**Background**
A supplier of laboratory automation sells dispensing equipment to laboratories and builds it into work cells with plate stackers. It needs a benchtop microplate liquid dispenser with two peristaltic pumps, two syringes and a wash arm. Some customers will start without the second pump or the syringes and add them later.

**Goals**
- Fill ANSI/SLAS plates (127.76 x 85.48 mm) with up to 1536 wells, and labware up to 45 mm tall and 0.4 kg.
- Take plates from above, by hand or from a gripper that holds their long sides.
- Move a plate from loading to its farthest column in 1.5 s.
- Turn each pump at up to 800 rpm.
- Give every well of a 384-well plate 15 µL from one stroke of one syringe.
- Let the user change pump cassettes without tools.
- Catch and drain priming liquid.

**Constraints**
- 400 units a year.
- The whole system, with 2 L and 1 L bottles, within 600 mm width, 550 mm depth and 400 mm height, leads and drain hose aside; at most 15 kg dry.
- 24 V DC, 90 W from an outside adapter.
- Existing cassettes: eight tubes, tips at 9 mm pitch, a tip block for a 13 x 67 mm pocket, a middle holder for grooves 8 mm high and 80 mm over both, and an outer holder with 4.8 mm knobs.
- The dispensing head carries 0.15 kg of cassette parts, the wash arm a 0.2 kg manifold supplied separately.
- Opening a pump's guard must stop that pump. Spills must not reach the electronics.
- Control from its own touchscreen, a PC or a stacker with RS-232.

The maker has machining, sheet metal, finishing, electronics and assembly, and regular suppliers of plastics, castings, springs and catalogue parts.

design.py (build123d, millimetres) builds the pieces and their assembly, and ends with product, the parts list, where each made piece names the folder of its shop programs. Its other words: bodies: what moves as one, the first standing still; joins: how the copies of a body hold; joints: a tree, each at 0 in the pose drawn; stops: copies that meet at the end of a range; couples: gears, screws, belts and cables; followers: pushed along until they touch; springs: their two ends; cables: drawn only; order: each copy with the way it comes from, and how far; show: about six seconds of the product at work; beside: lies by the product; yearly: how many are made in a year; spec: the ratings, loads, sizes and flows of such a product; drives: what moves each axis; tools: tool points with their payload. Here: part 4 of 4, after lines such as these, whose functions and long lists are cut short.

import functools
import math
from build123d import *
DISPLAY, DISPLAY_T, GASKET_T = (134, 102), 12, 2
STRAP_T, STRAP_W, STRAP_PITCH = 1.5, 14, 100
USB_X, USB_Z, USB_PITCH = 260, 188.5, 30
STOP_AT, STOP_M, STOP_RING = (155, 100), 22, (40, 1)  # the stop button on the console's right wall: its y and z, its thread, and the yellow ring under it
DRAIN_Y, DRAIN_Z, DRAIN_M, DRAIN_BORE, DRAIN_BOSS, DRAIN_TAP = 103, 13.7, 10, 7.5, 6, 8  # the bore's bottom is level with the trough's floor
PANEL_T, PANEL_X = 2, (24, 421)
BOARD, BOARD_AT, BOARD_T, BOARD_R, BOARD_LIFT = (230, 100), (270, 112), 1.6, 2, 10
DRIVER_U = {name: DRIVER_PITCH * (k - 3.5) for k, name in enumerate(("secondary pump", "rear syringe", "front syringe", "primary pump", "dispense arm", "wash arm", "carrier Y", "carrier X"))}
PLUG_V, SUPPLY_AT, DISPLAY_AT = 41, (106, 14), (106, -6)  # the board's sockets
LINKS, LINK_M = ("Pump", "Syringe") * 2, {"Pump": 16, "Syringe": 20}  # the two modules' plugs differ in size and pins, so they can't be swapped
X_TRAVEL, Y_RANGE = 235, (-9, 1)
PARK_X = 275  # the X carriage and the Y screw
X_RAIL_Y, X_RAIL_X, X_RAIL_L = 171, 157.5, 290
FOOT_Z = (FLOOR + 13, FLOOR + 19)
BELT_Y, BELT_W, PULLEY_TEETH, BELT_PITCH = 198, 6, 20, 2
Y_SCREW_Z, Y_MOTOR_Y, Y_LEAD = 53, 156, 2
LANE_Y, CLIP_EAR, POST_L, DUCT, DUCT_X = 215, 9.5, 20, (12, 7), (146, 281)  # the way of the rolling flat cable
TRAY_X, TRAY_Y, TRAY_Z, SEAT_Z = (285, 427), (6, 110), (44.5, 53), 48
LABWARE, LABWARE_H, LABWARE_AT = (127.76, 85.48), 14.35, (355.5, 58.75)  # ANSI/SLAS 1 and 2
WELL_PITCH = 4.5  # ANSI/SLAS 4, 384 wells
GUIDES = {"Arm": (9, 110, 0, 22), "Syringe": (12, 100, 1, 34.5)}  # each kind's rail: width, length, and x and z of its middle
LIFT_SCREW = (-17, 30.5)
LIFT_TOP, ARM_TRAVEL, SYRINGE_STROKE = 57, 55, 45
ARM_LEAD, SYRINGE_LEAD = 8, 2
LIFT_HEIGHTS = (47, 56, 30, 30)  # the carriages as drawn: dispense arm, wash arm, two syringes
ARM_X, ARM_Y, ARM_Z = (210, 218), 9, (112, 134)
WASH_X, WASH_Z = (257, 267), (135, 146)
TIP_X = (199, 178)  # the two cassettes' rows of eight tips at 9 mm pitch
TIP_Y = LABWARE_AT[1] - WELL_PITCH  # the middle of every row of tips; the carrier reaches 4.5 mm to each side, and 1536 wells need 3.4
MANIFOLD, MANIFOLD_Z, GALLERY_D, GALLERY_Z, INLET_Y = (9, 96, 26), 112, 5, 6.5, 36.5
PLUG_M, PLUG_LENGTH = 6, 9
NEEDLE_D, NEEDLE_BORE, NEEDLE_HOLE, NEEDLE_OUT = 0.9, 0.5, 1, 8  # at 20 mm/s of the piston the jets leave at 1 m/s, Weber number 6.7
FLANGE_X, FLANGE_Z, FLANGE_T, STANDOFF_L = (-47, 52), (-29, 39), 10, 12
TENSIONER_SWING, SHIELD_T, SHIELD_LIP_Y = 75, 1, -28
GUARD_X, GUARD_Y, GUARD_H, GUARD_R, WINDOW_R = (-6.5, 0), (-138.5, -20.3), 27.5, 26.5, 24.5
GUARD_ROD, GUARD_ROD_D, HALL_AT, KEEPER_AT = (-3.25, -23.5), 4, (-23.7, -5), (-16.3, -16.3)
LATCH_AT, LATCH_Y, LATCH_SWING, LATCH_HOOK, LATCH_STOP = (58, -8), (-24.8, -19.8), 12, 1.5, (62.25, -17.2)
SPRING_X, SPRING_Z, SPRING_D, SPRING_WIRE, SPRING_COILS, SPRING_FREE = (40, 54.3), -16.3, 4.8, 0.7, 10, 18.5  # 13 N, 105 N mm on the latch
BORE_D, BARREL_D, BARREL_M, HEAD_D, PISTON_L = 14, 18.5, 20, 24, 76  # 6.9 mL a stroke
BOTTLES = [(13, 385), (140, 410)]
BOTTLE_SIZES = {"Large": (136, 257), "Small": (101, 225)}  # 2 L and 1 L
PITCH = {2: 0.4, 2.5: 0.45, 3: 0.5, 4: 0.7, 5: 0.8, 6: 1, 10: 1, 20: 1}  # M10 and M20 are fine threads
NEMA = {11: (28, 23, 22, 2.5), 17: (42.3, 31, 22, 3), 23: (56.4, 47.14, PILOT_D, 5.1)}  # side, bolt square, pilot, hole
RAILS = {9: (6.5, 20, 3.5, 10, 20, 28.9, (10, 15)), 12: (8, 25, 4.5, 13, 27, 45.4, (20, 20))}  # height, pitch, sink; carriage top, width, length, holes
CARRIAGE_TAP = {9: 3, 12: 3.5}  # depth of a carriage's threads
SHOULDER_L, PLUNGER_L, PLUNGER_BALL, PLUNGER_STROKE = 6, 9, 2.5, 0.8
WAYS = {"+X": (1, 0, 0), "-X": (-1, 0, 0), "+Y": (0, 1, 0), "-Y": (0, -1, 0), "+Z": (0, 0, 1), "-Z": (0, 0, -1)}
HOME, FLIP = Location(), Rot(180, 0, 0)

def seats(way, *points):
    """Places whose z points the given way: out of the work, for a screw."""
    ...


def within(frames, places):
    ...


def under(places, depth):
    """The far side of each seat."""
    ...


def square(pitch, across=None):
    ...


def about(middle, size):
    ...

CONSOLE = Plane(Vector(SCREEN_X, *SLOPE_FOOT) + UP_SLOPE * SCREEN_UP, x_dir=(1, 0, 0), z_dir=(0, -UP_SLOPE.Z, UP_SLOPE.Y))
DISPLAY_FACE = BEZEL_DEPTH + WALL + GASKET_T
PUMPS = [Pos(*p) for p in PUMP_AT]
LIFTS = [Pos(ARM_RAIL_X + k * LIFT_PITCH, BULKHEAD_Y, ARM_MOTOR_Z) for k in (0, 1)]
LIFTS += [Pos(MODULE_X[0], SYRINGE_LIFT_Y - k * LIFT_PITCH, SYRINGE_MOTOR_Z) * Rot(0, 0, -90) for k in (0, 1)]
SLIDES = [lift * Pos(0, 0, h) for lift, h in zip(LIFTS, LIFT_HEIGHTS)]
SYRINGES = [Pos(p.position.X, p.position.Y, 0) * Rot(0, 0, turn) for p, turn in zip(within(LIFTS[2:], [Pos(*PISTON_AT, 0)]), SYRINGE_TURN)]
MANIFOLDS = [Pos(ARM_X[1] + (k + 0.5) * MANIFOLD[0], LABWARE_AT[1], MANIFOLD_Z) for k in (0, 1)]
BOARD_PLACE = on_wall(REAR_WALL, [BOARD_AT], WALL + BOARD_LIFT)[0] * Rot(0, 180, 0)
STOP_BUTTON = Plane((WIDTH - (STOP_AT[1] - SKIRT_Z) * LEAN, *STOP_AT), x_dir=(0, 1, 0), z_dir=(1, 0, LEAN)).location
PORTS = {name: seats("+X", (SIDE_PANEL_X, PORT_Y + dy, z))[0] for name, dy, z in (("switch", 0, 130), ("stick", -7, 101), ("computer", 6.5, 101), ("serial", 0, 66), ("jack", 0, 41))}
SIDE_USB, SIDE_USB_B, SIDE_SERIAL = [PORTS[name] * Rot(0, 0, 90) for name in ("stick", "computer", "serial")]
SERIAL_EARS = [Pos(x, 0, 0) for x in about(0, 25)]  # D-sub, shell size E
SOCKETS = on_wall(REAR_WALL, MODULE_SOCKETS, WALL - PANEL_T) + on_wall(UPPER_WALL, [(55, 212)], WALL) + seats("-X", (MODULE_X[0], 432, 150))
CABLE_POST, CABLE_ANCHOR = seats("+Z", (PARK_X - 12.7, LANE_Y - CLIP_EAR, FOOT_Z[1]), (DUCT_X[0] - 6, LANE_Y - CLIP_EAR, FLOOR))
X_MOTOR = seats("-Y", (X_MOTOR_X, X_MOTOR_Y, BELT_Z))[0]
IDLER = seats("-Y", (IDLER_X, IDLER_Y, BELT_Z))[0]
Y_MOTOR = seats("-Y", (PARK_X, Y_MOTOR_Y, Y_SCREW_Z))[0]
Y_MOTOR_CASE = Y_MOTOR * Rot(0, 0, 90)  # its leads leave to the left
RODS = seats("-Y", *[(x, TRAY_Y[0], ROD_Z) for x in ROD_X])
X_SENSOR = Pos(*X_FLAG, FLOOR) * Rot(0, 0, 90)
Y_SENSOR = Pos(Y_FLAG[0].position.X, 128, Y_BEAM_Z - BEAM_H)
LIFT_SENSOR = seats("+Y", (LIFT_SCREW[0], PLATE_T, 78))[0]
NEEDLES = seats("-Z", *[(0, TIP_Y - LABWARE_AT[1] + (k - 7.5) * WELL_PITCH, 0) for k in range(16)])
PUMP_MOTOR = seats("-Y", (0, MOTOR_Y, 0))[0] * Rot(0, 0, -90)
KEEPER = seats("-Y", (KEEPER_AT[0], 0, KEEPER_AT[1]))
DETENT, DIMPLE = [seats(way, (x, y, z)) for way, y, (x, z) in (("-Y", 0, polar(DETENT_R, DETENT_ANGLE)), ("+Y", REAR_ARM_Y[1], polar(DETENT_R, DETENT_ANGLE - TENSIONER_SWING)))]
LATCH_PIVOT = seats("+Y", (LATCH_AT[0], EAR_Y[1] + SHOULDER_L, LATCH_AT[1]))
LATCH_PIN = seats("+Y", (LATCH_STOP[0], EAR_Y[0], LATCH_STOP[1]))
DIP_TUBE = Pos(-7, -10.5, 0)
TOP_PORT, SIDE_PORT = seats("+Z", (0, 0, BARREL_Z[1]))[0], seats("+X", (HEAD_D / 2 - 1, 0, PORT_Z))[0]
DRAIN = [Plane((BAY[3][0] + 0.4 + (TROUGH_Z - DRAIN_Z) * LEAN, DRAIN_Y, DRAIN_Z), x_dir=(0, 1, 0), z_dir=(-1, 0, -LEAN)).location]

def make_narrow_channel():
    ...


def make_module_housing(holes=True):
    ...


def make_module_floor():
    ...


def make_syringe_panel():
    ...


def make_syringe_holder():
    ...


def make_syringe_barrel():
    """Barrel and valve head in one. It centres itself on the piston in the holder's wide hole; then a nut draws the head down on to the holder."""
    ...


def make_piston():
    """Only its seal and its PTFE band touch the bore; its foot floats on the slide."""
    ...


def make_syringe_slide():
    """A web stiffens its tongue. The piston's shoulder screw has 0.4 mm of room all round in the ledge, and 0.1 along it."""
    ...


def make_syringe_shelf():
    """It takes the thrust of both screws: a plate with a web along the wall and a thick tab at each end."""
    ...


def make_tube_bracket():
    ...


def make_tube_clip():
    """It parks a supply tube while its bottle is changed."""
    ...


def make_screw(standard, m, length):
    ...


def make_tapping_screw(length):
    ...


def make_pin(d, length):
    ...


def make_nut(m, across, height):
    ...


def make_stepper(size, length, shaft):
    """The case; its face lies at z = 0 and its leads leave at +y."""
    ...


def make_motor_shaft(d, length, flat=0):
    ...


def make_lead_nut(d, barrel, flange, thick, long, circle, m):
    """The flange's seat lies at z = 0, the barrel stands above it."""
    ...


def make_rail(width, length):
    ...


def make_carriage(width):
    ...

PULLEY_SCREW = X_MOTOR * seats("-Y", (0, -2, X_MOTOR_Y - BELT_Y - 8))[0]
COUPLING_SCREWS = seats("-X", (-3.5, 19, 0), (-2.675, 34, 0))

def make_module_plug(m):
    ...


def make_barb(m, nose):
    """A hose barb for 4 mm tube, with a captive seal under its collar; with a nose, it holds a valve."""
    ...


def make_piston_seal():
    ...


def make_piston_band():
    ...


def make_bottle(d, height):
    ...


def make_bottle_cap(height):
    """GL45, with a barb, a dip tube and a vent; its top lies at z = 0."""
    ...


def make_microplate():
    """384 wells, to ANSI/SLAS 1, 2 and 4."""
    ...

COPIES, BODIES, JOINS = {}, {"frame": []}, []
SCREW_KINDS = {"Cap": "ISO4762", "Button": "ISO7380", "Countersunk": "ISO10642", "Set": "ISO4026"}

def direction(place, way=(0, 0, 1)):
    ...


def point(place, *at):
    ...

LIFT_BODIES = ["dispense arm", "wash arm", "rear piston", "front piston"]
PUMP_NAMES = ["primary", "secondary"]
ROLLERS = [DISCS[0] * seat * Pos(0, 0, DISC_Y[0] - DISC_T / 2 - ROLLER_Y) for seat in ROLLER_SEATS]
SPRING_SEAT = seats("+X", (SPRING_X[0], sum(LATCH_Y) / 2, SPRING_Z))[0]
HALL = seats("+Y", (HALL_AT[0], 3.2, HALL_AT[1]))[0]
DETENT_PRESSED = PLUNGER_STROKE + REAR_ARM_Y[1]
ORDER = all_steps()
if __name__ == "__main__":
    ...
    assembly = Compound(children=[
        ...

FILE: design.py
        *[place * make_narrow_channel() for place in COPIES["Narrow channel"]],  # Narrow channel
        *[place * make_microplate() for place in COPIES["Microplate"]],  # Microplate
        *[place * make_syringe_panel() for place in COPIES["Syringe panel"]],  # Syringe panel
        *[place * make_rail(*GUIDES["Syringe"][:2]) for place in COPIES["Syringe rail"]],  # Syringe rail
        *[place * make_carriage(12) for place in COPIES["Syringe carriage"]],  # Syringe carriage
        *[place * make_syringe_slide() for place in COPIES["Syringe slide"]],  # Syringe slide
        *[place * make_syringe_shelf() for place in COPIES["Syringe shelf"]],  # Syringe shelf
        *[place * make_lead_nut(8, 10.2, 22, 3.5, 8, 16, 3) for place in COPIES["Syringe nut"]],  # Syringe nut
        *[place * make_stepper(17, 34, 8) for place in COPIES["Syringe motor"]],  # Syringe motor
        *[place * make_motor_shaft(8, 76) for place in COPIES["Syringe motor shaft"]],  # Syringe motor shaft
        *[place * make_piston() for place in COPIES["Piston"]],  # Piston
        *[place * make_piston_seal() for place in COPIES["Piston seal"]],  # Piston seal
        *[place * make_piston_band() for place in COPIES["Piston band"]],  # Piston band
        *[place * make_syringe_holder() for place in COPIES["Syringe holder"]],  # Syringe holder
        *[place * make_syringe_barrel() for place in COPIES["Syringe barrel"]],  # Syringe barrel
        *[place * make_nut(BARREL_M, 24, 4) for place in COPIES["Barrel nut"]],  # Barrel nut
        *[place * make_barb(6, 10) for place in COPIES["Inlet valve"]],  # Inlet valve
        *[place * make_barb(6, 6) for place in COPIES["Outlet valve"]],  # Outlet valve
        *[place * make_tube_bracket() for place in COPIES["Tube bracket"]],  # Tube bracket
        *[place * make_tube_clip() for place in COPIES["Tube clip"]],  # Tube clip
        *[place * make_module_floor() for place in COPIES["Module floor"]],  # Module floor
        *[place * make_module_housing() for place in COPIES["Module housing"]],  # Module housing
        *[place * make_module_plug(LINK_M["Pump"]) for place in COPIES["Pump plug"]],  # Pump plug
        *[place * make_module_plug(LINK_M["Syringe"]) for place in COPIES["Syringe plug"]],  # Syringe plug
        *[place * make_bottle(*BOTTLE_SIZES["Large"]) for place in COPIES["Large bottle"]],  # Large bottle
        *[place * make_bottle_cap(BOTTLE_SIZES["Large"][1]) for place in COPIES["Large bottle cap"]],  # Large bottle cap
        *[place * make_bottle(*BOTTLE_SIZES["Small"]) for place in COPIES["Small bottle"]],  # Small bottle
        *[place * make_bottle_cap(BOTTLE_SIZES["Small"][1]) for place in COPIES["Small bottle cap"]],  # Small bottle cap
        *[place * make_screw("ISO7380", 3, 10) for place in COPIES["Button screw M3x10"]],  # Button screw M3x10
        *[place * make_screw("ISO7380", 3, 6) for place in COPIES["Button screw M3x6"]],  # Button screw M3x6
        *[place * make_screw("ISO7380", 3, 8) for place in COPIES["Button screw M3x8"]],  # Button screw M3x8
        *[place * make_screw("ISO7380", 5, 25) for place in COPIES["Button screw M5x25"]],  # Button screw M5x25
        *[place * make_screw("ISO4762", 2.5, 10) for place in COPIES["Cap screw M2.5x10"]],  # Cap screw M2.5x10
        *[place * make_screw("ISO4762", 2, 8) for place in COPIES["Cap screw M2x8"]],  # Cap screw M2x8
        *[place * make_screw("ISO4762", 3, 10) for place in COPIES["Cap screw M3x10"]],  # Cap screw M3x10
        *[place * make_screw("ISO4762", 3, 12) for place in COPIES["Cap screw M3x12"]],  # Cap screw M3x12
        *[place * make_screw("ISO4762", 3, 25) for place in COPIES["Cap screw M3x25"]],  # Cap screw M3x25
        *[place * make_screw("ISO4762", 3, 6) for place in COPIES["Cap screw M3x6"]],  # Cap screw M3x6
        *[place * make_screw("ISO4762", 3, 8) for place in COPIES["Cap screw M3x8"]],  # Cap screw M3x8
        *[place * make_screw("ISO4762", 4, 12) for place in COPIES["Cap screw M4x12"]],  # Cap screw M4x12
        *[place * make_screw("ISO4762", 4, 16) for place in COPIES["Cap screw M4x16"]],  # Cap screw M4x16
        *[place * make_screw("ISO4762", 4, 50) for place in COPIES["Cap screw M4x50"]],  # Cap screw M4x50
        *[place * make_screw("ISO4762", 4, 8) for place in COPIES["Cap screw M4x8"]],  # Cap screw M4x8
        *[place * make_screw("ISO10642", 2.5, 10) for place in COPIES["Countersunk screw M2.5x10"]],  # Countersunk screw M2.5x10
        *[place * make_screw("ISO10642", 3, 10) for place in COPIES["Countersunk screw M3x10"]],  # Countersunk screw M3x10
        *[place * make_screw("ISO10642", 3, 12) for place in COPIES["Countersunk screw M3x12"]],  # Countersunk screw M3x12
        *[place * make_screw("ISO10642", 3, 6) for place in COPIES["Countersunk screw M3x6"]],  # Countersunk screw M3x6
        *[place * make_screw("ISO10642", 3, 8) for place in COPIES["Countersunk screw M3x8"]],  # Countersunk screw M3x8
        *[place * make_screw("ISO10642", 4, 16) for place in COPIES["Countersunk screw M4x16"]],  # Countersunk screw M4x16
        *[place * make_pin(2.5, 10) for place in COPIES["Dowel 2.5x10"]],  # Dowel 2.5x10
        *[place * make_pin(2.5, 18) for place in COPIES["Dowel 2.5x18"]],  # Dowel 2.5x18
        *[place * make_pin(2.5, 24) for place in COPIES["Dowel 2.5x24"]],  # Dowel 2.5x24
        *[place * make_pin(2.5, 6) for place in COPIES["Dowel 2.5x6"]],  # Dowel 2.5x6
        *[place * make_pin(3, 12) for place in COPIES["Dowel 3x12"]],  # Dowel 3x12
        *[place * make_pin(6, 24) for place in COPIES["Dowel 6x24"]],  # Dowel 6x24
        *[place * make_screw("ISO4026", 3, 10) for place in COPIES["Set screw M3x10"]],  # Set screw M3x10
        *[place * make_screw("ISO4026", 3, 3) for place in COPIES["Set screw M3x3"]],  # Set screw M3x3
        *[place * make_screw("ISO4026", 3, 5) for place in COPIES["Set screw M3x5"]],  # Set screw M3x5
        *[place * make_tapping_screw(13) for place in COPIES["Tapping screw 2.9x13"]],  # Tapping screw 2.9x13
        *[place * make_tapping_screw(9.5) for place in COPIES["Tapping screw 2.9x9.5"]],  # Tapping screw 2.9x9.5
    ])


# ================================================================ product
ALUMINIUM, SHEET, STAINLESS = "aluminium 6061-T6", "aluminium 5052-H32", "stainless steel 304"
BLACK, WHITE, CREAM = "black anodised", "#f1efe8 plastic", "#e9e2cb plastic"
MADE = [
    ("PC-ABS V0", WHITE, ["Deck", "Cover", "Upper housing", "Module housing"]),
    ("PP", "#161616 plastic", ["Trough", "Wide channel", "Narrow channel"]),
    ("PC", "#0e0e0e plastic", ["Deck mat"]),
    ("PC", "#26262a plastic", ["Guard window"]),
    ("PA12", "#141414 plastic", ["Guard", "Plate finger"]),
    ("foam", "black rubber", ["Display gasket"]),
    ("PPSU", "#d8861c plastic", ["Syringe barrel"]),
    ("PVC", CREAM, ["Manifold"]),
    ("acetal (POM)", CREAM, ["Release tab"]),
    ("acetal (POM)", "#141414 plastic", ["Tube clip"]),
    (ALUMINIUM, "aluminium", ["Chassis", "Bulkhead", "Gusset", "Pump stand", "Motor mount", "Bearing hub", "Syringe shelf"]),
    (ALUMINIUM, BLACK, ["X bracket", "Saddle", "Carrier", "Plate frame", "Lift slide", "Dispense arm", "Wash arm", "First tip bracket", "Second tip bracket", "Pump flange", "Cassette bracket", "Bearing lug",
                        "End disc", "Middle disc", "Tensioner rear arm", "Tensioner front arm", "Tensioner bar", "Long latch", "Short latch", "Syringe panel", "Syringe holder", "Syringe slide"]),
    (SHEET, "aluminium", ["Rear panel", "Hatch", "Side panel", "Display strap", "Upper floor", "Module floor", "X motor mount", "Idler mount", "Motor shelf"]),
    (STAINLESS, "stainless steel", ["Shield", "Tube bracket", "Latch spring"]),
    ("stainless steel 303", "stainless steel", ["Rotor shaft", "Roller", "Guide rod", "Rod cap"]),
    ("stainless steel 316", "stainless steel", ["Piston"]),
    ("FR4", "green plastic", ["Board"]),
]
STANDARD = {
    "Clinch nut": "CLINCH M3", "Clinch stud": "STUD M3x8", "Board standoff": "STANDOFF M3x12", "Nut M3": "ISO4032 M3", "Nut M5": "ISO4032 M5", "Thin nut M5": "ISO4035 M5", "Washer M3": "ISO7089 M3", "Washer M4": "ISO7089 M4",
    "Rear bearing outer ring": "BEARING 688", "Rear bearing inner ring": "BEARING 688", "Front bearing outer ring": "BEARING 685", "Front bearing inner ring": "BEARING 685",
    "Power switch": "SWITCH rocker", "Piston seal": "ORING 11.5x1.5",
}
SIZED = {"Dowel": "ISO2338", "Magnet": "MAGNET", "Tapping": "TAPPING", **SCREW_KINDS}


def threads(d, places, start, end, male=False, pitch=None):
    """Threads between two depths under each place."""
    return [{"male": male, "d": d, "pitch": pitch or PITCH[d], "from": point(p, 0, 0, -start), "to": point(p, 0, 0, -end)} for p in places]


def bought(name, material, finish, grams, listed=(), **more):
    return {"bought": name, "material": material, "finish": finish, "grams": grams, **({"threads": listed} if listed else {}), **more}


def stepper(piece, name, size, grams, shaft_grams, nut=None):
    _, pitch, _, hole = NEMA[size]
    holes = threads(hole, [Pos(a, b, 0) for a, b in square(pitch)], 0, 4.5) if hole in PITCH else ()
    parts = {piece + " motor": bought(name, "steel", "black paint", grams, holes), piece + " motor shaft": bought(name, "stainless steel 304", "steel", shaft_grams)}
    if nut:
        circle, m, thick = nut
        parts[piece + " nut"] = bought(name, "brass", "brass", grams // 20, threads(m, [Pos(x, 0, 0) for x in about(0, circle)], 0, thick))
    return parts


def guide(piece, width, kind, length, per_mm, grams):
    name, (top, _, _, holes) = f"profile rail and carriage miniature {width}, {kind}, {length} long", RAILS[width][3:]
    return {piece + " rail": bought(name, "bearing steel", "ground steel", round(per_mm * length)),
            piece + " carriage": bought(name, "bearing steel", "ground steel", grams, threads(3, [Pos(a, b, top) for a, b in square(*holes)], 0, CARRIAGE_TAP[width]))}


PIECES = {name: {"folder": name.lower().replace(" ", "_"), "material": material, "finish": finish} for material, finish, names in MADE for name in names}
PIECES["Plate finger"]["flexible"] = True
PIECES["Guide rod"]["threads"], PIECES["Rod cap"]["threads"] = threads(3, [HOME], 0, 7.5), threads(3, [HOME], 1.1, 6, True)
PIECES |= {name: {"bought": standard} for name, standard in STANDARD.items()}
PIECES |= {name: {"bought": f"{SIZED[name.split()[0]]} {name.split()[-1]}", "finish": "stainless steel"} for name in COPIES if name.split()[0] in SIZED}
PIECES["Piston seal"] |= {"material": "rubber FKM"}
PIECES["Clinch stud"] |= {"material": "stainless steel 420", "finish": "stainless steel"}  # the hardened kind, for stainless sheet
PIECES |= {
    **stepper("X", "NEMA stepper motor 17, 42 x 34, D shaft 5, 0.26 N m, 24 V 1.3 A", 17, 210, 6),
    **stepper("Y", "lead screw stepper motor 11 x 32, Tr5 x 2, 0.06 N m, 24 V 0.7 A", 11, 105, 10, (11, 2, 3)),
    **stepper("Arm", "lead screw stepper motor 17 x 20, Tr8 x 8, 0.14 N m, 24 V 1 A", 17, 135, 28, (16, 3, 3.5)),
    **stepper("Syringe", "lead screw stepper motor 17 x 34, Tr8 x 2, 0.26 N m, 24 V 1.3 A", 17, 214, 28, (16, 3, 3.5)),
    **stepper("Pump", "NEMA stepper motor 23, 56 x 56, D shaft 6.35, 1.2 N m, 24 V 2.8 A", 23, 690, 10),
    **guide("X", 12, "long", X_RAIL_L, 0.65, 54), **guide("Lift", 9, "standard", GUIDES["Arm"][1], 0.38, 16),
    **guide("Syringe", 12, "long", GUIDES["Syringe"][1], 0.65, 54),  # it bears 36 N m in pitch and in yaw; a stall asks 13 and 4
    "Belt": bought("timing belt round-tooth 2 mm, 6 wide, open, 672 long", "rubber", "black rubber", 5, flexible=True),  # its ends meet under the clamp; drawn as one loop
    "Belt clamp": bought("toothed clamp plate for a GT2 belt, 6 wide", "aluminium 6061", "aluminium", 3),
    "Pulley": bought("GT2 drive pulley with one set screw, 20 teeth, bore 5", "aluminium 6061", "aluminium", 6, threads(3, [X_MOTOR.inverse() * PULLEY_SCREW], -6, -0.5)),
    "Idler hub": bought("ball bearing idler pulley GT2, 20 teeth, bore 5, with spacer", "steel", "steel", 5),
    "Idler wheel": bought("ball bearing idler pulley GT2, 20 teeth, bore 5, with spacer", "aluminium 6061", "aluminium", 3),
    "Coupling": bought("beam coupling 19 x 25, bores 8 and 6.35", "aluminium 7075", "aluminium", 14, threads(3, COUPLING_SCREWS, -6, -0.5)),
    "Shaft spacer": bought("shaft spacer ring 8 x 10 x 2", "stainless steel 304", "stainless steel", 0.4),
    "Guard rod": bought("hardened dowel pin ISO 8734, 4 x 60", "stainless steel 420", "stainless steel", 6),
    "Rod bush": bought("polymer sleeve bush 6 x 8 x 10", "acetal (POM)", "#d9cf9a plastic", 0.3),
    "Floating bush": bought("polymer sleeve bush 1/4 x 5/16 x 1/4 inch", "acetal (POM)", "#3a3a3a plastic", 0.16),
    "Guard keeper": bought("hardened dowel pin ISO 8734, 6 x 10", "stainless steel 420", "stainless steel", 2.2),
    "Roller bearing outer ring": bought("flanged ball bearing F683ZZ, 3 x 7 x 3", "stainless steel 420", "stainless steel", 0.35),
    "Roller bearing inner ring": bought("flanged ball bearing F683ZZ, 3 x 7 x 3", "stainless steel 420", "stainless steel", 0.2),
    "Thrust washer": bought("polymer thrust washer 15 x 19 x 0.5", "acetal (POM)", "#3a3a3a plastic", 0.08),
    "Plunger": bought("spring ball plunger M4 x 9, with thread lock, 4 to 9 N", "stainless steel 303", "stainless steel", 0.65, threads(4, [HOME], 0, PLUNGER_L, True)),
    "Plunger ball": bought("spring ball plunger M4 x 9, with thread lock, 4 to 9 N", "stainless steel 420", "stainless steel", 0.06),
    "Cable post": bought("male-female hexagon standoff M3 x 20, 5.5 across flats", "brass", "nickel", 4, threads(3, [HOME], 0, 6, True) + threads(3, [HOME], -POST_L, 8.5 - POST_L)),
    "Cable clamp": bought("flat cable clamp 9 wide, screw hole M3", "PA6", "white plastic", 0.5),
    "Cable duct": bought("self-adhesive cable duct 12 x 7, open, 135 long", "PVC", "white plastic", 4.5),
    "End stop": bought("rubber buffer sleeve 3 x 7 x 6", "rubber", "black rubber", 0.25),
    "Foot": bought("rubber foot 12 x 6, screw hole M3, 3 kg", "rubber", "black rubber", 1),
    "Flange standoff": bought("male-female hexagon standoff M4 x 12, 7 across flats", "brass", "nickel", 4, threads(4, [HOME], 0, 5.5, True) + threads(4, [HOME], -STANDOFF_L, -3.5)),
    "Shoulder screw": bought("low-head shoulder screw 4 x 6, M3", "stainless steel 303", "stainless steel", 1.4, threads(3, [HOME], SHOULDER_L, SHOULDER_L + 4.5, True)),
    "Thumb screw": bought("knurled thumb screw M3 x 8", "stainless steel 303", "stainless steel", 3, threads(3, [HOME], -8, 0, True)),
    "Needle": bought("stainless tube 0.9 x 0.5, 12 long", "stainless steel 316", "stainless steel", 0.04),
    "Gallery plug": bought("screw plug M6 with captive seal, hexagon socket", "PP", CREAM, 0.28, threads(PLUG_M, [HOME], 0, PLUG_LENGTH, True)),
    "Drain barb": bought("hose barb M10 x 1 with captive seal, for 12 mm bore", "PP", "#161616 plastic", 1.7, threads(DRAIN_M, [HOME], 0, DRAIN_BOSS, True)),
    "Piston band": bought("PTFE guide band 12 x 14 x 4, scarf cut", "PTFE", "white plastic", 0.35, flexible=True),
    "Barrel nut": bought("thin nut M20 x 1, 24 across flats", "brass", "nickel", 6, threads(BARREL_M, [HOME], -4, 0)),
    "Manifold barb": bought("hose barb M5 with captive seal, for 4 mm bore", "PP", CREAM, 0.5, threads(5, [HOME], 0, 5, True)),
    "Inlet valve": bought("check and relief valve, barb 4 to M6 with captive seal, opens at 0.1 bar and backward at 1.5 bar", "PPSU", "#d8861c plastic", 1.3, threads(6, [HOME], 0, 5, True)),
    "Outlet valve": bought("check valve, M6 with captive seal to barb 4, opens at 0.1 bar", "PPSU", "#d8861c plastic", 1, threads(6, [HOME], 0, 5, True)),
    "Home switch": bought("slotted optical switch 5 V, 3.5 mm gap", "PC", "black plastic", 1),
    "Hall switch": bought("Hall switch M5, 5 V", "brass", "nickel", 3, threads(5, [HOME], -18, 0, True)),
    "Display": bought("5.7 inch touchscreen panel computer, 24 V 6 W", "glass", "#1c1d20 plastic", 330, threads(3, [Pos(x, y, -DISPLAY_T) for x, y in square(STRAP_PITCH, 80)], -6, 0)),
    "USB socket": bought("USB A panel socket with lead", "PVC", "nickel", 12, threads(3, [Pos(x, 0, 0) for x in about(0, USB_PITCH)], 0, 7)),
    "Computer socket": bought("USB B panel socket with lead", "PVC", "nickel", 15, threads(3, [Pos(x, 0, 0) for x in about(0, USB_PITCH)], 0, 7)),
    "Serial socket": bought("D-sub 9 panel socket with lead", "PVC", "nickel", 15, threads(3, SERIAL_EARS, 0, 5)),
    "Jack post": bought("D-sub jack post M3 x 5", "brass", "nickel", 0.9, threads(3, [HOME], 0, 6, True) + threads(3, [HOME], -5, -1)),
    "DC socket": bought("DC barrel socket, panel 5.5 x 2.5, M8, 24 V 5 A", "brass", "nickel", 3, threads(8, [HOME], 0, 8, True, 0.75)),
    "DC socket nut": bought("panel nut M8 x 0.75", "brass", "nickel", 1, threads(8, [HOME], -2, 0, pitch=0.75)),
    "Stop button": bought("emergency stop button 22 mm, latching, sealed, break contact 24 V DC 5 A", "PA6", "red plastic", 40, threads(STOP_M, [HOME], 0, 14, True, 1.5)),
    "Stop ring": bought("yellow ring 40 x 1 for a 22 mm emergency stop button", "PVC", "#f2c400 plastic", 1.2),
    "Stop button nut": bought("panel nut M22 x 1.5", "brass", "nickel", 6, threads(STOP_M, [HOME], -3, 0, pitch=1.5)),
    "Microplate": bought("384-well microplate, ANSI/SLAS", "PS", "#a8232d plastic", 55, prop=True, inside="#e6d2cf plastic"),
}
for link, pins, grams in (("Pump", 7, 14), ("Syringe", 14, 20)):
    m = LINK_M[link]
    PIECES[link + " socket"] = bought(f"circular panel socket M{m}, keyed, {pins} pins, 5 A", "zinc", "nickel", grams, threads(m, [HOME], 0, 14, True, 1) + threads(m - 4, [HOME], -8, -2, pitch=1))
    PIECES[link + " socket nut"] = bought(f"panel nut M{m} x 1", "brass", "nickel", grams // 6, threads(m, [HOME], -2, 0, pitch=1))
    PIECES[link + " plug"] = bought(f"circular cable plug, keyed, {pins} pins, 5 A", "PA6", "black plastic", grams - 4, threads(m - 4, [HOME], -8, -2, True, 1))
for size, litres, grams in (("Large", 2, 210), ("Small", 1, 110)):
    height = BOTTLE_SIZES[size][1]
    PIECES[size + " bottle"] = bought(f"laboratory bottle {litres} L, GL45", "PP", "clear", grams, threads(45, [Pos(0, 0, height)], 4, 25, True, 4))
    PIECES[size + " bottle cap"] = bought(f"GL45 cap with barb, vent and dip tube, for {litres} L", "PP", "#e08a1e plastic", 22, threads(45, [HOME], 4, 25, pitch=4))


def joint(name, kind, on, place, way, **more):
    return {"name": name, "type": kind, "on": on, "moves": name, "at": point(place), "axis": direction(place, WAYS[way]), **more}


def stop(name, at, *between):
    return {"joint": name, "at": at, "between": list(between)}


def copy_at(piece, place):
    distances = [(p.position - place.position).length for p in COPIES[piece]]
    return f"{piece}-{distances.index(min(distances)) + 1}"


def drive(name, motor, rated, peak, speed):
    return {"joint": name, "by": [motor, motor.replace("-", " shaft-")], "rated": rated, "peak": peak, "speed": speed}


JOINTS = [
    joint("saddle", "slide", "frame", Pos(PARK_X, X_RAIL_Y, FOOT_Z[0]), "+X", range=[-X_TRAVEL, 0]),
    joint("X pulley", "hinge", "frame", X_MOTOR, "+Z"),
    joint("idler", "hinge", "frame", IDLER, "+Z"),
    joint("carrier", "slide", "saddle", RODS[0], "-Z", range=list(Y_RANGE)),
    joint("Y screw", "hinge", "saddle", Y_MOTOR, "-Z"),
]
COUPLES = [
    {"follows": "X pulley", "drive": "saddle", "ratio": 360 / (PULLEY_TEETH * BELT_PITCH), "between": ["Pulley-1", "Belt clamp-1"], "belt": "Belt-1"},  # the pulley drives the saddle, not the other way round
    {"follows": "idler", "drive": "X pulley", "between": ["Idler wheel-1", "Pulley-1"], "belt": "Belt-1"},
    {"follows": "Y screw", "drive": "carrier", "ratio": -360 / Y_LEAD, "between": ["Y motor shaft-1", "Y nut-1"], "unit": True},
]
DRIVES = [drive("saddle", "X motor-1", 24, 40, 250), drive("carrier", "Y motor-1", 30, 60, 30)]
STOPS, SPRINGS, FOLLOWERS = [], [], []
for k, name in enumerate(LIFT_BODIES):
    motor, lead, travel, ratings = ("Arm", ARM_LEAD, ARM_TRAVEL, (33, 66, 45)) if k < 2 else ("Syringe", SYRINGE_LEAD, SYRINGE_STROKE, (120, 240, 20))
    top, n = LIFT_TOP - LIFT_HEIGHTS[k], k % 2 + 1
    JOINTS += [joint(name, "slide", "frame", SLIDES[k], "+Z", range=[top - travel, top]), joint(name + " screw", "hinge", "frame", LIFTS[k] * Pos(*LIFT_SCREW, 0), "+Z")]
    COUPLES.append({"follows": name + " screw", "drive": name, "ratio": -360 / lead, "between": [f"{motor} motor shaft-{n}", f"{motor} nut-{n}"], "unit": True})
    DRIVES.append(drive(name, f"{motor} motor-{n}", *ratings))
# No cassette is loaded: its eight tubes, its two holders and its tip block are the user's consumable.
for n, (name, pump) in enumerate(zip(PUMP_NAMES, PUMPS), 1):
    latch, lever = name + " latch", ("Long latch-1", "Short latch-1")[n - 1]
    ball, pin, magnet = copy_at("Plunger ball", pump * DETENT[0]), copy_at("Dowel 2.5x10", pump * LATCH_PIN[0]), copy_at("Magnet 6x3", pump * KEEPER[0])
    JOINTS.append(joint(name + " rotor", "hinge", "frame", pump, "-Y"))
    JOINTS += [joint(f"{name} roller {k}", "hinge", name + " rotor", pump * roller, "+Z") for k, roller in enumerate(ROLLERS, 1)]
    JOINTS += [
        joint(name + " guard", "slide", "frame", pump * Pos(GUARD_ROD[0], GUARD_Y[1], GUARD_ROD[1]), "-Y", range=[0, 140], loose=True, holds_by=[magnet, f"Guard keeper-{n}"]),
        joint(latch, "hinge", "frame", pump * LATCH_PIVOT[0], "+Z", range=[0, LATCH_SWING]),
        joint(name + " tensioner", "hinge", "frame", pump, "-Y", range=[0, TENSIONER_SWING], after={latch: LATCH_SWING}, holds_by=[ball, f"Tensioner rear arm-{n}"]),  # shut, the latch holds it; open, the detent
        joint(name + " detent", "slide", "frame", pump * DETENT[0], "+Z", range=[0, DETENT_PRESSED]),
    ]
    FOLLOWERS.append({"joint": name + " detent", "between": [ball, f"Tensioner rear arm-{n}"], "toward": 1})
    STOPS += [stop(latch, 0, lever, pin), stop(latch, LATCH_SWING, lever, f"Cassette bracket-{n}"),
              stop(name + " tensioner", 0, f"Tensioner bar-{n}", f"Cassette bracket-{n}"), stop(name + " tensioner", TENSIONER_SWING, f"Tensioner rear arm-{n}", f"Guard rod-{n}")]
    SPRINGS.append({"copy": f"Latch spring-{n}", "from": ["frame", point(pump * SPRING_SEAT)], "to": [latch, point(pump * SPRING_SEAT, 0, 0, SPRING_X[1] - SPRING_X[0])]})
    DRIVES.append(drive(name + " rotor", f"Pump motor-{n}", 0.8, 1.2, 5600))  # about 0.45 N m is left at full speed


def cable(d, finish, *way):
    """way: points on the frame, or (body, x, y, z); the cable runs smoothly through them."""
    stations = [(p[0], Vector(*p[1:])) if isinstance(p[0], str) else ("frame", Vector(*p)) for p in way]
    runs = [(b - a).normalized() for (_, a), (_, b) in zip(stations, stations[1:])]
    headings = [runs[0], *[(a + b).normalized() for a, b in zip(runs, runs[1:])], runs[-1]]
    return {"d": d, "finish": finish, "through": [[body, [round(v, 1) for v in p], [round(v, 3) for v in h]] for (body, p), h in zip(stations, headings)]}


def leaving(place, start, run=6):
    """A cable's first two points, along the place's z."""
    return point(place, 0, 0, start), point(place, 0, 0, start + run)


def plugged(u, v, run=6):
    """A cable's last two points, at a socket of the board."""
    return leaving(BOARD_PLACE * Pos(u, v, 0), BOARD_T, 8 + run)[::-1]


def looped(u, v, drop, y=256, across=-22):
    """A loop of slack before a socket of the board, so that the hatch can lie behind the instrument with all leads plugged in."""
    end = plugged(u, v)
    x, _, z = end[1]
    return (x + across, y, z), (x + across, y, z - drop), (x + across / 2, y, z - drop - abs(across) / 2), (x, y, z - drop), (x, y, z - 12), *end


def motor_lead(place, size, length):
    return leaving(place * seats("+Y", (0, NEMA[size][0] / 2, 4.5 - length))[0], 1)


def sensor_lead(place):
    return leaving(place * seats("+X", (6, 0, 8.5))[0], 0, 3)


def display_lead(x):
    return leaving(CONSOLE.offset(-DISPLAY_FACE).location * seats("-Z", (x, 25, -DISPLAY_T - 14))[0], 0)


def on(body, *points):
    return [(body, *p) for p in points]


MOTOR_PLUG = {name: plugged(u, -PLUG_V) for name, u in DRIVER_U.items()}
SENSOR_PLUG = {name: plugged(u, PLUG_V) for name, u in DRIVER_U.items()}
MOTOR_LOOP = {name: looped(u, -PLUG_V, 42) for name, u in DRIVER_U.items()}
SENSOR_LOOP = {name: looped(u, PLUG_V, 50) for name, u in DRIVER_U.items()}
CLAMPED = [[point(clamp, x, CLIP_EAR, 2) for x in (-4, 4)] for clamp in (CABLE_POST * Pos(0, 0, POST_L), CABLE_ANCHOR)]
PIGTAIL = [leaving(s, 14) for s in under(SOCKETS, 0)]
STOP_LEAD = [leaving(s, 43) for s in under([STOP_BUTTON * Pos(0, up, 0) for up in (-4, 4)], 0)]
MODULE_LEAD = [leaving(s, 34, 4) for s in SOCKETS]
LIFT_LEAD = [motor_lead(lift * Pos(*LIFT_SCREW, 0), 17, length) for lift, length in zip(LIFTS, (20, 20, 34, 34))]
LIFT_SENSOR_LEAD = [sensor_lead(lift * LIFT_SENSOR) for lift in LIFTS]
OUTLET_HOSES, INLET_HOSES = [[leaving(p, start, 8) for p in within(SYRINGES, [port])] for port, start in ((TOP_PORT, 14), (SIDE_PORT, 18))]

INLETS = [on("dispense arm", *leaving(p * Pos(0, INLET_Y, MANIFOLD[2]), 8, 14)) for p in MANIFOLDS]
BOTTLE_BARBS = [leaving(Pos(*at, height) * DIP_TUBE, 12, run) for at, (_, height), run in zip(BOTTLES, BOTTLE_SIZES.values(), (22, 3))]
WIRE, SIGNAL, HOSE = "black rubber", "grey plastic", "#e4e6e4 plastic"

# Rails: 24 V, 3.75 A from the outside adapter, through the DC socket, the stop button, the power switch and the board's 5 A fuse;
#   5 V, 1 A from the board's step-down converter, for the sensors; 3.3 V, 0.3 A from its regulator, for the logic.
# Each axis has its own stepper driver (4 A a phase for the pumps, 3 A for the rest) with a 4-pole motor socket and a 3-pole sensor socket:
#   J1, J11 secondary pump (2.8 A) and its guard's Hall switch, by the upper module's 7-pin cable
#   J2, J12 rear syringe (1.3 A) and J3, J13 front syringe (1.3 A) with their home switches, by the syringe module's 14-pin cable
#   J4, J14 primary pump (2.8 A) and its guard's Hall switch; an open guard turns its pump's driver off
#   J5, J15 dispense arm (1 A) and J6, J16 wash arm (1 A) with their home switches
#   J7, J17 carrier Y (0.7 A) and its home switch, by the rolling flat cable; J8, J18 carrier X (1.3 A) and its home switch
# J9 takes the supply; J10 gives the touchscreen computer 24 V, 0.25 A and a serial line, on 5 poles, so that no motor's plug fits it.
# Both USB A sockets (for sticks), the USB B socket (for a PC) and the RS-232 socket (for a PC or a plate stacker) go to that computer.
# The steppers run open loop, without encoders or brakes. There is no fan. The screen stops a run; the stop button and the switch each cut the whole supply.
CABLES = [
    cable(5, WIRE, *leaving(PORTS["jack"], 2, 26), (474, 286, 36), (486, 335, 14), (478, 395, 3), (474, 450, 3)),  # the adapter's lead
    cable(1.8, "red plastic", (410, 267.5, 41), (404, 266, 42), (398, 250, 54), (402, 222, 72), (388, 184, 90), (378, 166, 95), *STOP_LEAD[0][::-1]),
    cable(1.8, "red plastic", *STOP_LEAD[1], (378, 166, 104), (388, 184, 105), (402, 215, 110), (401, 240, 118), (399, 256, 128), (406, 265.5, 130)),
    cable(1.8, "red plastic", (406, 272.5, 130), (400, 271, 132), (394, 259, 137), *looped(SUPPLY_AT[0], SUPPLY_AT[1] + 2, 60, 250, 16)),
    cable(1.8, WIRE, (410, 270.5, 41), (403, 269, 40), (395, 250, 50), (395, 240, 124), (392, 243, 133), *looped(SUPPLY_AT[0], SUPPLY_AT[1] - 2, 60, 247, 13)),
    cable(3, WIRE, *display_lead(0), (355, 236, 122), *looped(*DISPLAY_AT, 32, 250)),
    cable(3, WIRE, (260, 263, USB_Z), (261, 267, USB_Z), (274, 277, USB_Z), (296, 265, 183), (312, 245, 152), (324, 232, 138), *display_lead(-25)[::-1]),
    cable(3, WIRE, *leaving(under([SIDE_USB], PANEL_T)[0], 22, 4), (386, 253, 104), (383, 238, 118), *display_lead(26)[::-1]),
    cable(3, WIRE, *leaving(under([SIDE_USB_B], PANEL_T)[0], 22, 3), (388, 265, 108), (390, 243, 121), *display_lead(35)[::-1]),
    cable(3, WIRE, *leaving(under([SIDE_SERIAL], PANEL_T)[0], 18, 4), (389, 258, 74), (376, 236, 110), *display_lead(17)[::-1]),
    cable(3, WIRE, *motor_lead(X_MOTOR, 17, 34), (329, 242, 76), (333, 247, 86), (338, 254, 83), *MOTOR_LOOP["carrier X"]),
    cable(2, SIGNAL, *sensor_lead(X_SENSOR), (293, 208, 18), (301, 214, 16), (302, 240, 22), (304, 250, 70), (326, 250, 148), (333, 253, 161), *SENSOR_LOOP["carrier X"]),
    # The Y motor's and its switch's leads meet at the saddle's clamp; from there a flat cable rolls in the duct, to the clamp on the chassis.
    cable(1.5, SIGNAL, *on("saddle", *sensor_lead(Y_SENSOR * Rot(0, 0, 180)), (297, 130, 52), (293.5, 142, 51), (293.5, 178, 55), (286, 193, 57), (262, 196, 58), (251, 205, 55), (253, 213, 52.5), CLAMPED[0][0])),
    cable(2, WIRE, *on("saddle", *motor_lead(Y_MOTOR_CASE, 11, 32), (246, 192, 53), (246, 207, 52), (252, 214, 52), CLAMPED[0][0])),
    cable(1, "white plastic", *on("saddle", *CLAMPED[0]), (283, LANE_Y, 47), (289.5, LANE_Y, 32.5), (283, LANE_Y, 18), (266, LANE_Y, 13), (205, LANE_Y, 13), *CLAMPED[1][::-1]),
    cable(3, WIRE, CLAMPED[1][0], (129, LANE_Y + 1, 14), (122, 230, 15), (140, 247, 20), (240, 249, 50), (296, 249, 80), (308, 252, 84), *MOTOR_LOOP["carrier Y"]),
    cable(2, SIGNAL, CLAMPED[1][0], (127, LANE_Y + 1, 14), (119, 231, 15), (140, 250, 24), (240, 250, 56), (282, 249, 100), (299, 250, 150), (307, 253, 161), *SENSOR_LOOP["carrier Y"]),
    cable(3, WIRE, *LIFT_LEAD[0], (186, 222, 78), (215, 245, 88), (250, 251, 88), *MOTOR_LOOP["dispense arm"]),
    cable(3, WIRE, *LIFT_LEAD[1], (234, 225, 84), (256, 247, 94), (278, 252, 88), *MOTOR_LOOP["wash arm"]),
    cable(2, SIGNAL, *LIFT_SENSOR_LEAD[0], (198, 164, 168), (205, 215, 166), (235, 247, 165), (255, 254, 163), *SENSOR_LOOP["dispense arm"]),
    cable(2, SIGNAL, *LIFT_SENSOR_LEAD[1], (245, 164, 168), (250, 220, 168), (263, 248, 167), (281, 254, 163), *SENSOR_LOOP["wash arm"]),
    cable(3.5, WIRE, *motor_lead(PUMPS[0] * PUMP_MOTOR, 23, 56), (130, 222, 124), (190, 240, 102), (224, 250, 90), *MOTOR_LOOP["primary pump"]),
    cable(3, SIGNAL, *leaving(PUMPS[0] * HALL, 20, 3), (32, 155, 127), (24, 168, 127), (25, 222, 128), (45, 240, 135), (200, 246, 164), (227, 253, 165), *SENSOR_LOOP["primary pump"]),
    cable(3.5, WIRE, *PIGTAIL[0], (134, 256, 104), (160, 248, 84), (175, 253, 74), *MOTOR_PLUG["secondary pump"]),
    cable(2, SIGNAL, *PIGTAIL[0], (132, 260, 115), (165, 254, 144), *SENSOR_PLUG["secondary pump"]),
    cable(3, WIRE, *PIGTAIL[1], (136, 258, 73), (185, 252, 62), (201, 256, 69), *MOTOR_PLUG["rear syringe"]),
    cable(3, WIRE, *PIGTAIL[1], (135, 256, 69), (205, 247, 56), (227, 255, 68), *MOTOR_PLUG["front syringe"]),
    cable(2, SIGNAL, *PIGTAIL[1], (134, 260, 83), (190, 255, 138), *SENSOR_PLUG["rear syringe"]),
    cable(2, SIGNAL, *PIGTAIL[1], (136, 260, 80), (216, 255, 136), *SENSOR_PLUG["front syringe"]),
    cable(6, WIRE, *MODULE_LEAD[2], (66, 346, 206), (98, 352, 170), (120, 351, 125), *MODULE_LEAD[0][::-1]),
    cable(3.5, WIRE, *motor_lead(PUMPS[1] * PUMP_MOTOR, 23, 56), (180, 258, 211), (167, 272, 211), (110, 262, 211), (72, 254, 212), (58, 259, 212), *PIGTAIL[2][::-1]),
    cable(3, SIGNAL, *leaving(PUMPS[1] * HALL, 20), (101, 187, 206), (80, 215, 207), (58, 255, 212), *PIGTAIL[2][::-1]),
    cable(6, WIRE, *MODULE_LEAD[1], (142, 348, 76), (180, 354, 86), (201, 385, 120), (204, 416, 146), *MODULE_LEAD[3][::-1]),
    cable(3, WIRE, *PIGTAIL[3], (310, 430, 138), (338, 408, 60), (336, 398, 26), *LIFT_LEAD[2][::-1]),
    cable(3, WIRE, *PIGTAIL[3], (314, 424, 142), (342, 366, 62), (336, 351, 26), *LIFT_LEAD[3][::-1]),
    cable(2, SIGNAL, *PIGTAIL[3], (293, 427, 140), (284, 413, 128), *LIFT_SENSOR_LEAD[2][::-1]),
    cable(2, SIGNAL, *PIGTAIL[3], (300, 418, 148), (290, 372, 134), *LIFT_SENSOR_LEAD[3][::-1]),
    # Hoses: each bottle to its syringe, each syringe to its manifold, and the drain. A blocked delivery hose sees 1.5 bar; then the inlet valve lets the dose back into the bottle.
    cable(6, HOSE, *BOTTLE_BARBS[0], (16, 373, 330), (42, 372, 347), (78, 372, 318), (104, 372, 246), (135, 364, 224), (170, 345, 212), (196, 341, 203), *INLET_HOSES[0][::-1]),
    cable(6, HOSE, *BOTTLE_BARBS[1], (136, 393, 253), (141, 378, 259), (150, 355, 246), (165, 337, 220), (184, 330, 204), *INLET_HOSES[1][::-1]),
    # The delivery hoses arch high over the shoulder: that is their slack for the dispense arm's way down.
    cable(6, HOSE, *INLETS[0], (220, 97, 215), (217, 120, 262), (221, 175, 279), (229, 270, 265), (237, 343, 257), (237, 368, 250), *OUTLET_HOSES[0][::-1]),
    cable(6, HOSE, *INLETS[1], (231, 96, 208), (242, 120, 252), (255, 175, 261), (250, 250, 255), (242, 301, 256), (239, 322, 249), *OUTLET_HOSES[1][::-1]),
    cable(16, HOSE, *leaving(DRAIN[0], 20, 6), (88, 78, 11), (66, 32, 9), (57, -1, 9), (30, -46, 9), (17, -96, 9), (26, -136, 9)),
]

FLOWS = [{"of": "water", "bar": 0, "in": [DRAIN[0].position.X + 20, DRAIN_Y, DRAIN_Z], "out": point(DRAIN[0], 0, 0, 19), "bore": 7}]
FLOWS += [{"of": "water", "bar": 1.5, "in": point(p * SIDE_PORT, 0, 0, 20), "out": point(p * TOP_PORT, 0, 0, 16), "bore": 2} for p in SYRINGES]
FLOWS += [{"of": "water", "bar": 1.5, "in": point(p, 0, INLET_Y, MANIFOLD[2] + 10), "out": point(p * NEEDLES[0], 0, 0, NEEDLE_OUT - 1), "bore": 0.45} for p in MANIFOLDS]


def column(tip_x, k):
    """The saddle's place that brings column k of the 24 under a row of tips."""
    return tip_x - LABWARE_AT[0] + (12.5 - k) * WELL_PITCH


ROW = TIP_Y - LABWARE_AT[1]
DOSES = 24 * 90  # a quarter turn for each column
SHOW = [
    # Both pumps prime into the trough, and the syringes fill.
    {"move": {"primary rotor": 720, "secondary rotor": 720, "dispense arm": -30, "rear piston": -18, "front piston": -18}, "seconds": 0.9},
    {"move": {"dispense arm": 0}, "seconds": 0.7},
    # The primary pump's eight tips fill every second row on the way out, and the rest on the way back.
    {"move": {"saddle": column(TIP_X[0], 1), "carrier": ROW + WELL_PITCH / 2, "dispense arm": -15, "wash arm": -15}, "seconds": 0.6},
    {"move": {"dispense arm": -36, "wash arm": -40}, "seconds": 0.6},
    {"move": {"saddle": column(TIP_X[0], 24), "primary rotor": 720 + DOSES}, "seconds": 1.2, "steady": True},
    {"move": {"carrier": ROW - WELL_PITCH / 2}, "seconds": 0.2},
    {"move": {"saddle": column(TIP_X[0], 1), "primary rotor": 720 + 2 * DOSES}, "seconds": 1.2, "steady": True},
    # The rear syringe adds 17 microlitres a well through its sixteen tubes; the front one primes afterwards.
    {"move": {"saddle": column(MANIFOLDS[0].position.X, 1), "carrier": ROW}, "seconds": 0.2},
    {"move": {"saddle": column(MANIFOLDS[0].position.X, 24), "rear piston": 25}, "seconds": 2.2, "steady": True},
    {"move": {"dispense arm": 0, "wash arm": 0}, "seconds": 0.9},
    {"move": {"saddle": 0, "carrier": 0}, "seconds": 0.8},
    {"move": {"rear piston": 0, "front piston": 10}, "seconds": 1.4},
]

product = {
    "name": "Multi-mode microplate dispenser",
    "yearly": 400,
    "pieces": PIECES,
    "bodies": BODIES,
    "joins": JOINS,
    "joints": JOINTS,
    "couples": COUPLES,
    "stops": STOPS,
    "followers": FOLLOWERS,
    "springs": SPRINGS,
    "drives": DRIVES,
    "tools": [{"on": "Carrier-1", "at": [*LABWARE_AT, SEAT_Z], "payload_kg": 0.4},
              {"on": "Dispense arm-1", "at": [TIP_X[0], TIP_Y, ARM_Z[0]], "payload_kg": 0.15}, {"on": "Wash arm-1", "at": [sum(WASH_X) / 2, TIP_Y, WASH_Z[1]], "payload_kg": 0.2}],
    "cables": CABLES,
    "order": list(ORDER),
    "beside": ["Foot-5", "Foot-6", "Foot-7", "Foot-8", "Module floor-1", "Large bottle-1", "Large bottle cap-1", "Small bottle-1", "Small bottle cap-1"],
    "show": SHOW,
    "spec": {"grams": 13200, "volts": 24, "watts": 90, "flows": FLOWS},
}
